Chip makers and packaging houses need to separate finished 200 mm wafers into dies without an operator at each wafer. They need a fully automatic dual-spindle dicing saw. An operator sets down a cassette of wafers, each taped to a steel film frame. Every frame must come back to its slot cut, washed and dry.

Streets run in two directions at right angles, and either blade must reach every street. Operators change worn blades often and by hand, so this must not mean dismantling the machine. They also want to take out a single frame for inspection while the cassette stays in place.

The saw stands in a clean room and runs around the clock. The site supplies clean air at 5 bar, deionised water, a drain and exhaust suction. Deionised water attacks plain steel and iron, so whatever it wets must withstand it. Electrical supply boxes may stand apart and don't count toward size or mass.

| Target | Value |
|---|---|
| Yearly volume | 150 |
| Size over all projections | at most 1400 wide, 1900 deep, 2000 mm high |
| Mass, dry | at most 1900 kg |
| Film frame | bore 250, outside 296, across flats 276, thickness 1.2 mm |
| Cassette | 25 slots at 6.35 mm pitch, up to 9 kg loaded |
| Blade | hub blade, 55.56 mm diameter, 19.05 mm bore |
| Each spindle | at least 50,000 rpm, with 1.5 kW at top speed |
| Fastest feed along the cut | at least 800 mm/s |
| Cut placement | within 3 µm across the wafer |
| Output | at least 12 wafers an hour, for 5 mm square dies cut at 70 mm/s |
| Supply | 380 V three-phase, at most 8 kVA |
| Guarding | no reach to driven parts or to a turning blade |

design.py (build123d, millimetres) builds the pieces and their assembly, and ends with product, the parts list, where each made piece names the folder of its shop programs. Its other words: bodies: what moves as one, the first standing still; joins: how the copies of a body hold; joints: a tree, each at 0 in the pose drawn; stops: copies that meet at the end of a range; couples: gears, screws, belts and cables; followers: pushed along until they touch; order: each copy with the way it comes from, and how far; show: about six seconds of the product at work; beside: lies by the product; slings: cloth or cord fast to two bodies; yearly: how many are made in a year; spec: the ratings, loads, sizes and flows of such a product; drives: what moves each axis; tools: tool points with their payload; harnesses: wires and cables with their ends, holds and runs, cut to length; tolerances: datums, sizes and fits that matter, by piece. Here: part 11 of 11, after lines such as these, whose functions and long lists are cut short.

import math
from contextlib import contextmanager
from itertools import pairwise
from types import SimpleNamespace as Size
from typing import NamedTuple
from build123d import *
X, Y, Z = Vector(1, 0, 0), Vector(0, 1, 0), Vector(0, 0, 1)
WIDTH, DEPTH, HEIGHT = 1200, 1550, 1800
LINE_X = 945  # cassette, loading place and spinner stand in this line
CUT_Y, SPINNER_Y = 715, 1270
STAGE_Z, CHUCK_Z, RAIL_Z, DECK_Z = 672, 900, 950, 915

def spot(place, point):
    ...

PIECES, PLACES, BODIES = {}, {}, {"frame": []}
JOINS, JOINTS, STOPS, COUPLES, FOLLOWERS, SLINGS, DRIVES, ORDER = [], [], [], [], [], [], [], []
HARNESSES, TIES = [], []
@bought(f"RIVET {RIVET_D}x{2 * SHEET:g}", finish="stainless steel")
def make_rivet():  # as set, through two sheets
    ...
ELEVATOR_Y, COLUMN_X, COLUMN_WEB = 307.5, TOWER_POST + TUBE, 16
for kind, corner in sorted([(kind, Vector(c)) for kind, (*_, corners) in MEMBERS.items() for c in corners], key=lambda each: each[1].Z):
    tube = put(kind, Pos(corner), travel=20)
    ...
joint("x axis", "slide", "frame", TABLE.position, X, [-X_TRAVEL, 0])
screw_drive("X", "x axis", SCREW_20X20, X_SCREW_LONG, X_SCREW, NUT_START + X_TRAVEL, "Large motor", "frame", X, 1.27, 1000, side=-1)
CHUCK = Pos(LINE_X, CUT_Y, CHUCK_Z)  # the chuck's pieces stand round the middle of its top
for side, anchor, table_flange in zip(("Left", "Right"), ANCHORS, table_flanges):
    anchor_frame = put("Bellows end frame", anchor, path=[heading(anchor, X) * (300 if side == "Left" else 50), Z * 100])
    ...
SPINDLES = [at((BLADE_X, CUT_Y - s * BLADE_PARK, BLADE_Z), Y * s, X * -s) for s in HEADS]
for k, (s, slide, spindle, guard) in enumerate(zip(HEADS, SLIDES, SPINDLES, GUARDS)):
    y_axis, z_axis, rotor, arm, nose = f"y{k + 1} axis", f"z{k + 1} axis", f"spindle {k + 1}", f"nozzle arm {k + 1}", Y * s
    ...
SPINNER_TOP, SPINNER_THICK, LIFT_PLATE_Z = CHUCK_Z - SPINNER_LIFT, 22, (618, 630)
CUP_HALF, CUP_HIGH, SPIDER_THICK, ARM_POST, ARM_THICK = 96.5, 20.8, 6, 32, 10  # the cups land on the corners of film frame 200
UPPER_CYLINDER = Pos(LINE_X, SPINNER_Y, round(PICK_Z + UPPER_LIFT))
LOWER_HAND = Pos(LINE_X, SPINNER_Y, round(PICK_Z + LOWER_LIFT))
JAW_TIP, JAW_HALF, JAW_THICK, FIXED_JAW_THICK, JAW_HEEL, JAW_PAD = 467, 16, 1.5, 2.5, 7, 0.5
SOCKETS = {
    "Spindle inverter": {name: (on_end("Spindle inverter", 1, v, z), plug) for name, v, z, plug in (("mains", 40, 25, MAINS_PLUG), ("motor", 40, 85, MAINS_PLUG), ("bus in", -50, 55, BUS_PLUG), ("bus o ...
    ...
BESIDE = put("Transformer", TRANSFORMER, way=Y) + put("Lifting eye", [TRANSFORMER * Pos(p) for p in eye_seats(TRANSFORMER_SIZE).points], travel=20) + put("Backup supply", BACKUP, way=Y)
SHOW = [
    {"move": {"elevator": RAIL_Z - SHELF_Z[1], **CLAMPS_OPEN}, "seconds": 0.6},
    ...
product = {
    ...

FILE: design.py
    "pieces": PIECES,
    "bodies": BODIES,
    "joins": JOINS,
    "joints": JOINTS,
    "stops": STOPS,
    "couples": COUPLES,
    "followers": FOLLOWERS,
    "slings": SLINGS,
    "drives": DRIVES,
    "tools": [
        {"on": "Porous plate-1", "at": CHUCK.position, "payload_kg": 1},
        {"on": "Hub blade-1", "at": SPINDLES[0].position, "payload_kg": 0.1},
        {"on": "Hub blade-2", "at": SPINDLES[1].position, "payload_kg": 0.1},
        {"on": "Cassette stage-1", "at": (LINE_X, ELEVATOR_Y, STAGE_Z), "payload_kg": 10},
        {"on": "Gripper body-1", "at": (LINE_X, JAW_TIP, RAIL_Z), "payload_kg": 0.3},
        {"on": "Hand spider-1", "at": spot(LOWER_HAND, (0, 0, -ARM_POST)), "payload_kg": 0.3},
        {"on": "Hand spider-2", "at": spot(UPPER_CYLINDER, (0, 0, -ARM_POST)), "payload_kg": 0.3},
        {"on": "Spinner porous plate-1", "at": (LINE_X, SPINNER_Y, SPINNER_TOP), "payload_kg": 0.3}],
    # Supplies
    #   380 V 3 phase, 11 A: the works' supply, 4 x 6 mm2, transformer
    #   200 V 3 phase, 20 A: transformer, feed 4 x 6 mm2, main breaker, mains filter, two contactors in series, terminal row, 16 A fuses, five branches 4 x 2.5
    #   200 V 1 phase, 2 A: from behind main breaker and filter, backup breaker 1, 3 x 1.5, backup supply, 3 x 1.5, the main breaker's two ganged poles,
    #     backup breaker 2 with its own 30 mA trip, 3 x 1.5, control supply
    #   24 V, 13 A, from the control supply's three fused outputs: computer and monitor 4 A; fans 0.8 A; boards, valves, sensors, safety relays and door locks 3 A
    # Loads, each with its drive or input and its loom; a servo motor's cable also carries its encoder and brake
    #   spindles 1 and 2, 1.8 kW, 7 A each, earthed: spindle inverters 1 and 2, power loom
    #   Y and Z motors: servo drive 1, power loom; X, theta, elevator and spinner motors: servo drive 3, power loom
    #   three belt motors and the wash motor: servo drive 2, handling loom
    #   the gripper's frame sensor: servo drive 2's probe input, on its own lead; it stops the push-pull when a frame's edge is in the jaws
    #   air valves and ejectors, water valves: outputs 1 to 12 and 13 to 16, signal loom
    #   home, cassette, blade height and breakage sensors, hood key switch, two leak sensors: inputs 1 to 11, signal loom; a leak shuts the water valves and the pump's air
    #   cylinder switches (spinner down, each hand up, rails shut, rails open): inputs 12 to 16, along the air hoses; they release the arms, gripper and wash arm
    #   stop button, key switch, power lamp: safety relay 1, which drops both contactors, signal loom
    #   the interlocks of the tower, stage, chamber and both side doors, in series, and the two hood doors' locking switches: safety relay 2, signal loom.
    #     It takes the torque off the drives, and its timed output keeps all seven doors locked for 120 s after a stop, from the backed-up 24 V: the spindles coast for 75 s
    #   monitor, microscope, Y scale heads, spindle brushes, readouts, computer lamp, drive bus and RS-485 line: control computer, signal loom
    "harnesses": HARNESSES,
    "tolerances": {"together": [["Base", "Bridge"],  # the dowel holes are finished through the feet of the squared bridge
                                ["Chuck body", "Porous plate"]]},  # their top is ground after bonding
    "beside": BESIDE,
    "order": ORDER,
    "show": SHOW,
    "spec": {
        "size": [None, None, HEIGHT],
        "grams": 1_640_000,
        "mates": [["Chuck body-1", "wafer chuck 200", CHUCK.position, Z], ["Spinner table-1", "wafer chuck 200", (LINE_X, SPINNER_Y, SPINNER_TOP), Z],
                  ["Blade flange-1", "blade spindle", SPINDLES[0].position, Y], ["Left hand blade flange-1", "blade spindle", SPINDLES[1].position, -Y],
                  ["Left centring rail-1", "frame slots 200", (LINE_X, CUT_Y, RAIL_Z), -Y]],  # where a centred frame lies, behind the ramps
        "wafer": 200, "rpm": 60000, "volts": 200, "watts": 7000, "bar": 5,
        "wetted": ["Chuck body-1", "Porous plate-1", "Drain pan-1", "Sump-1", "Spinner bowl-1", "Drain box floor-1"], "meets": ["DI water"]},
}
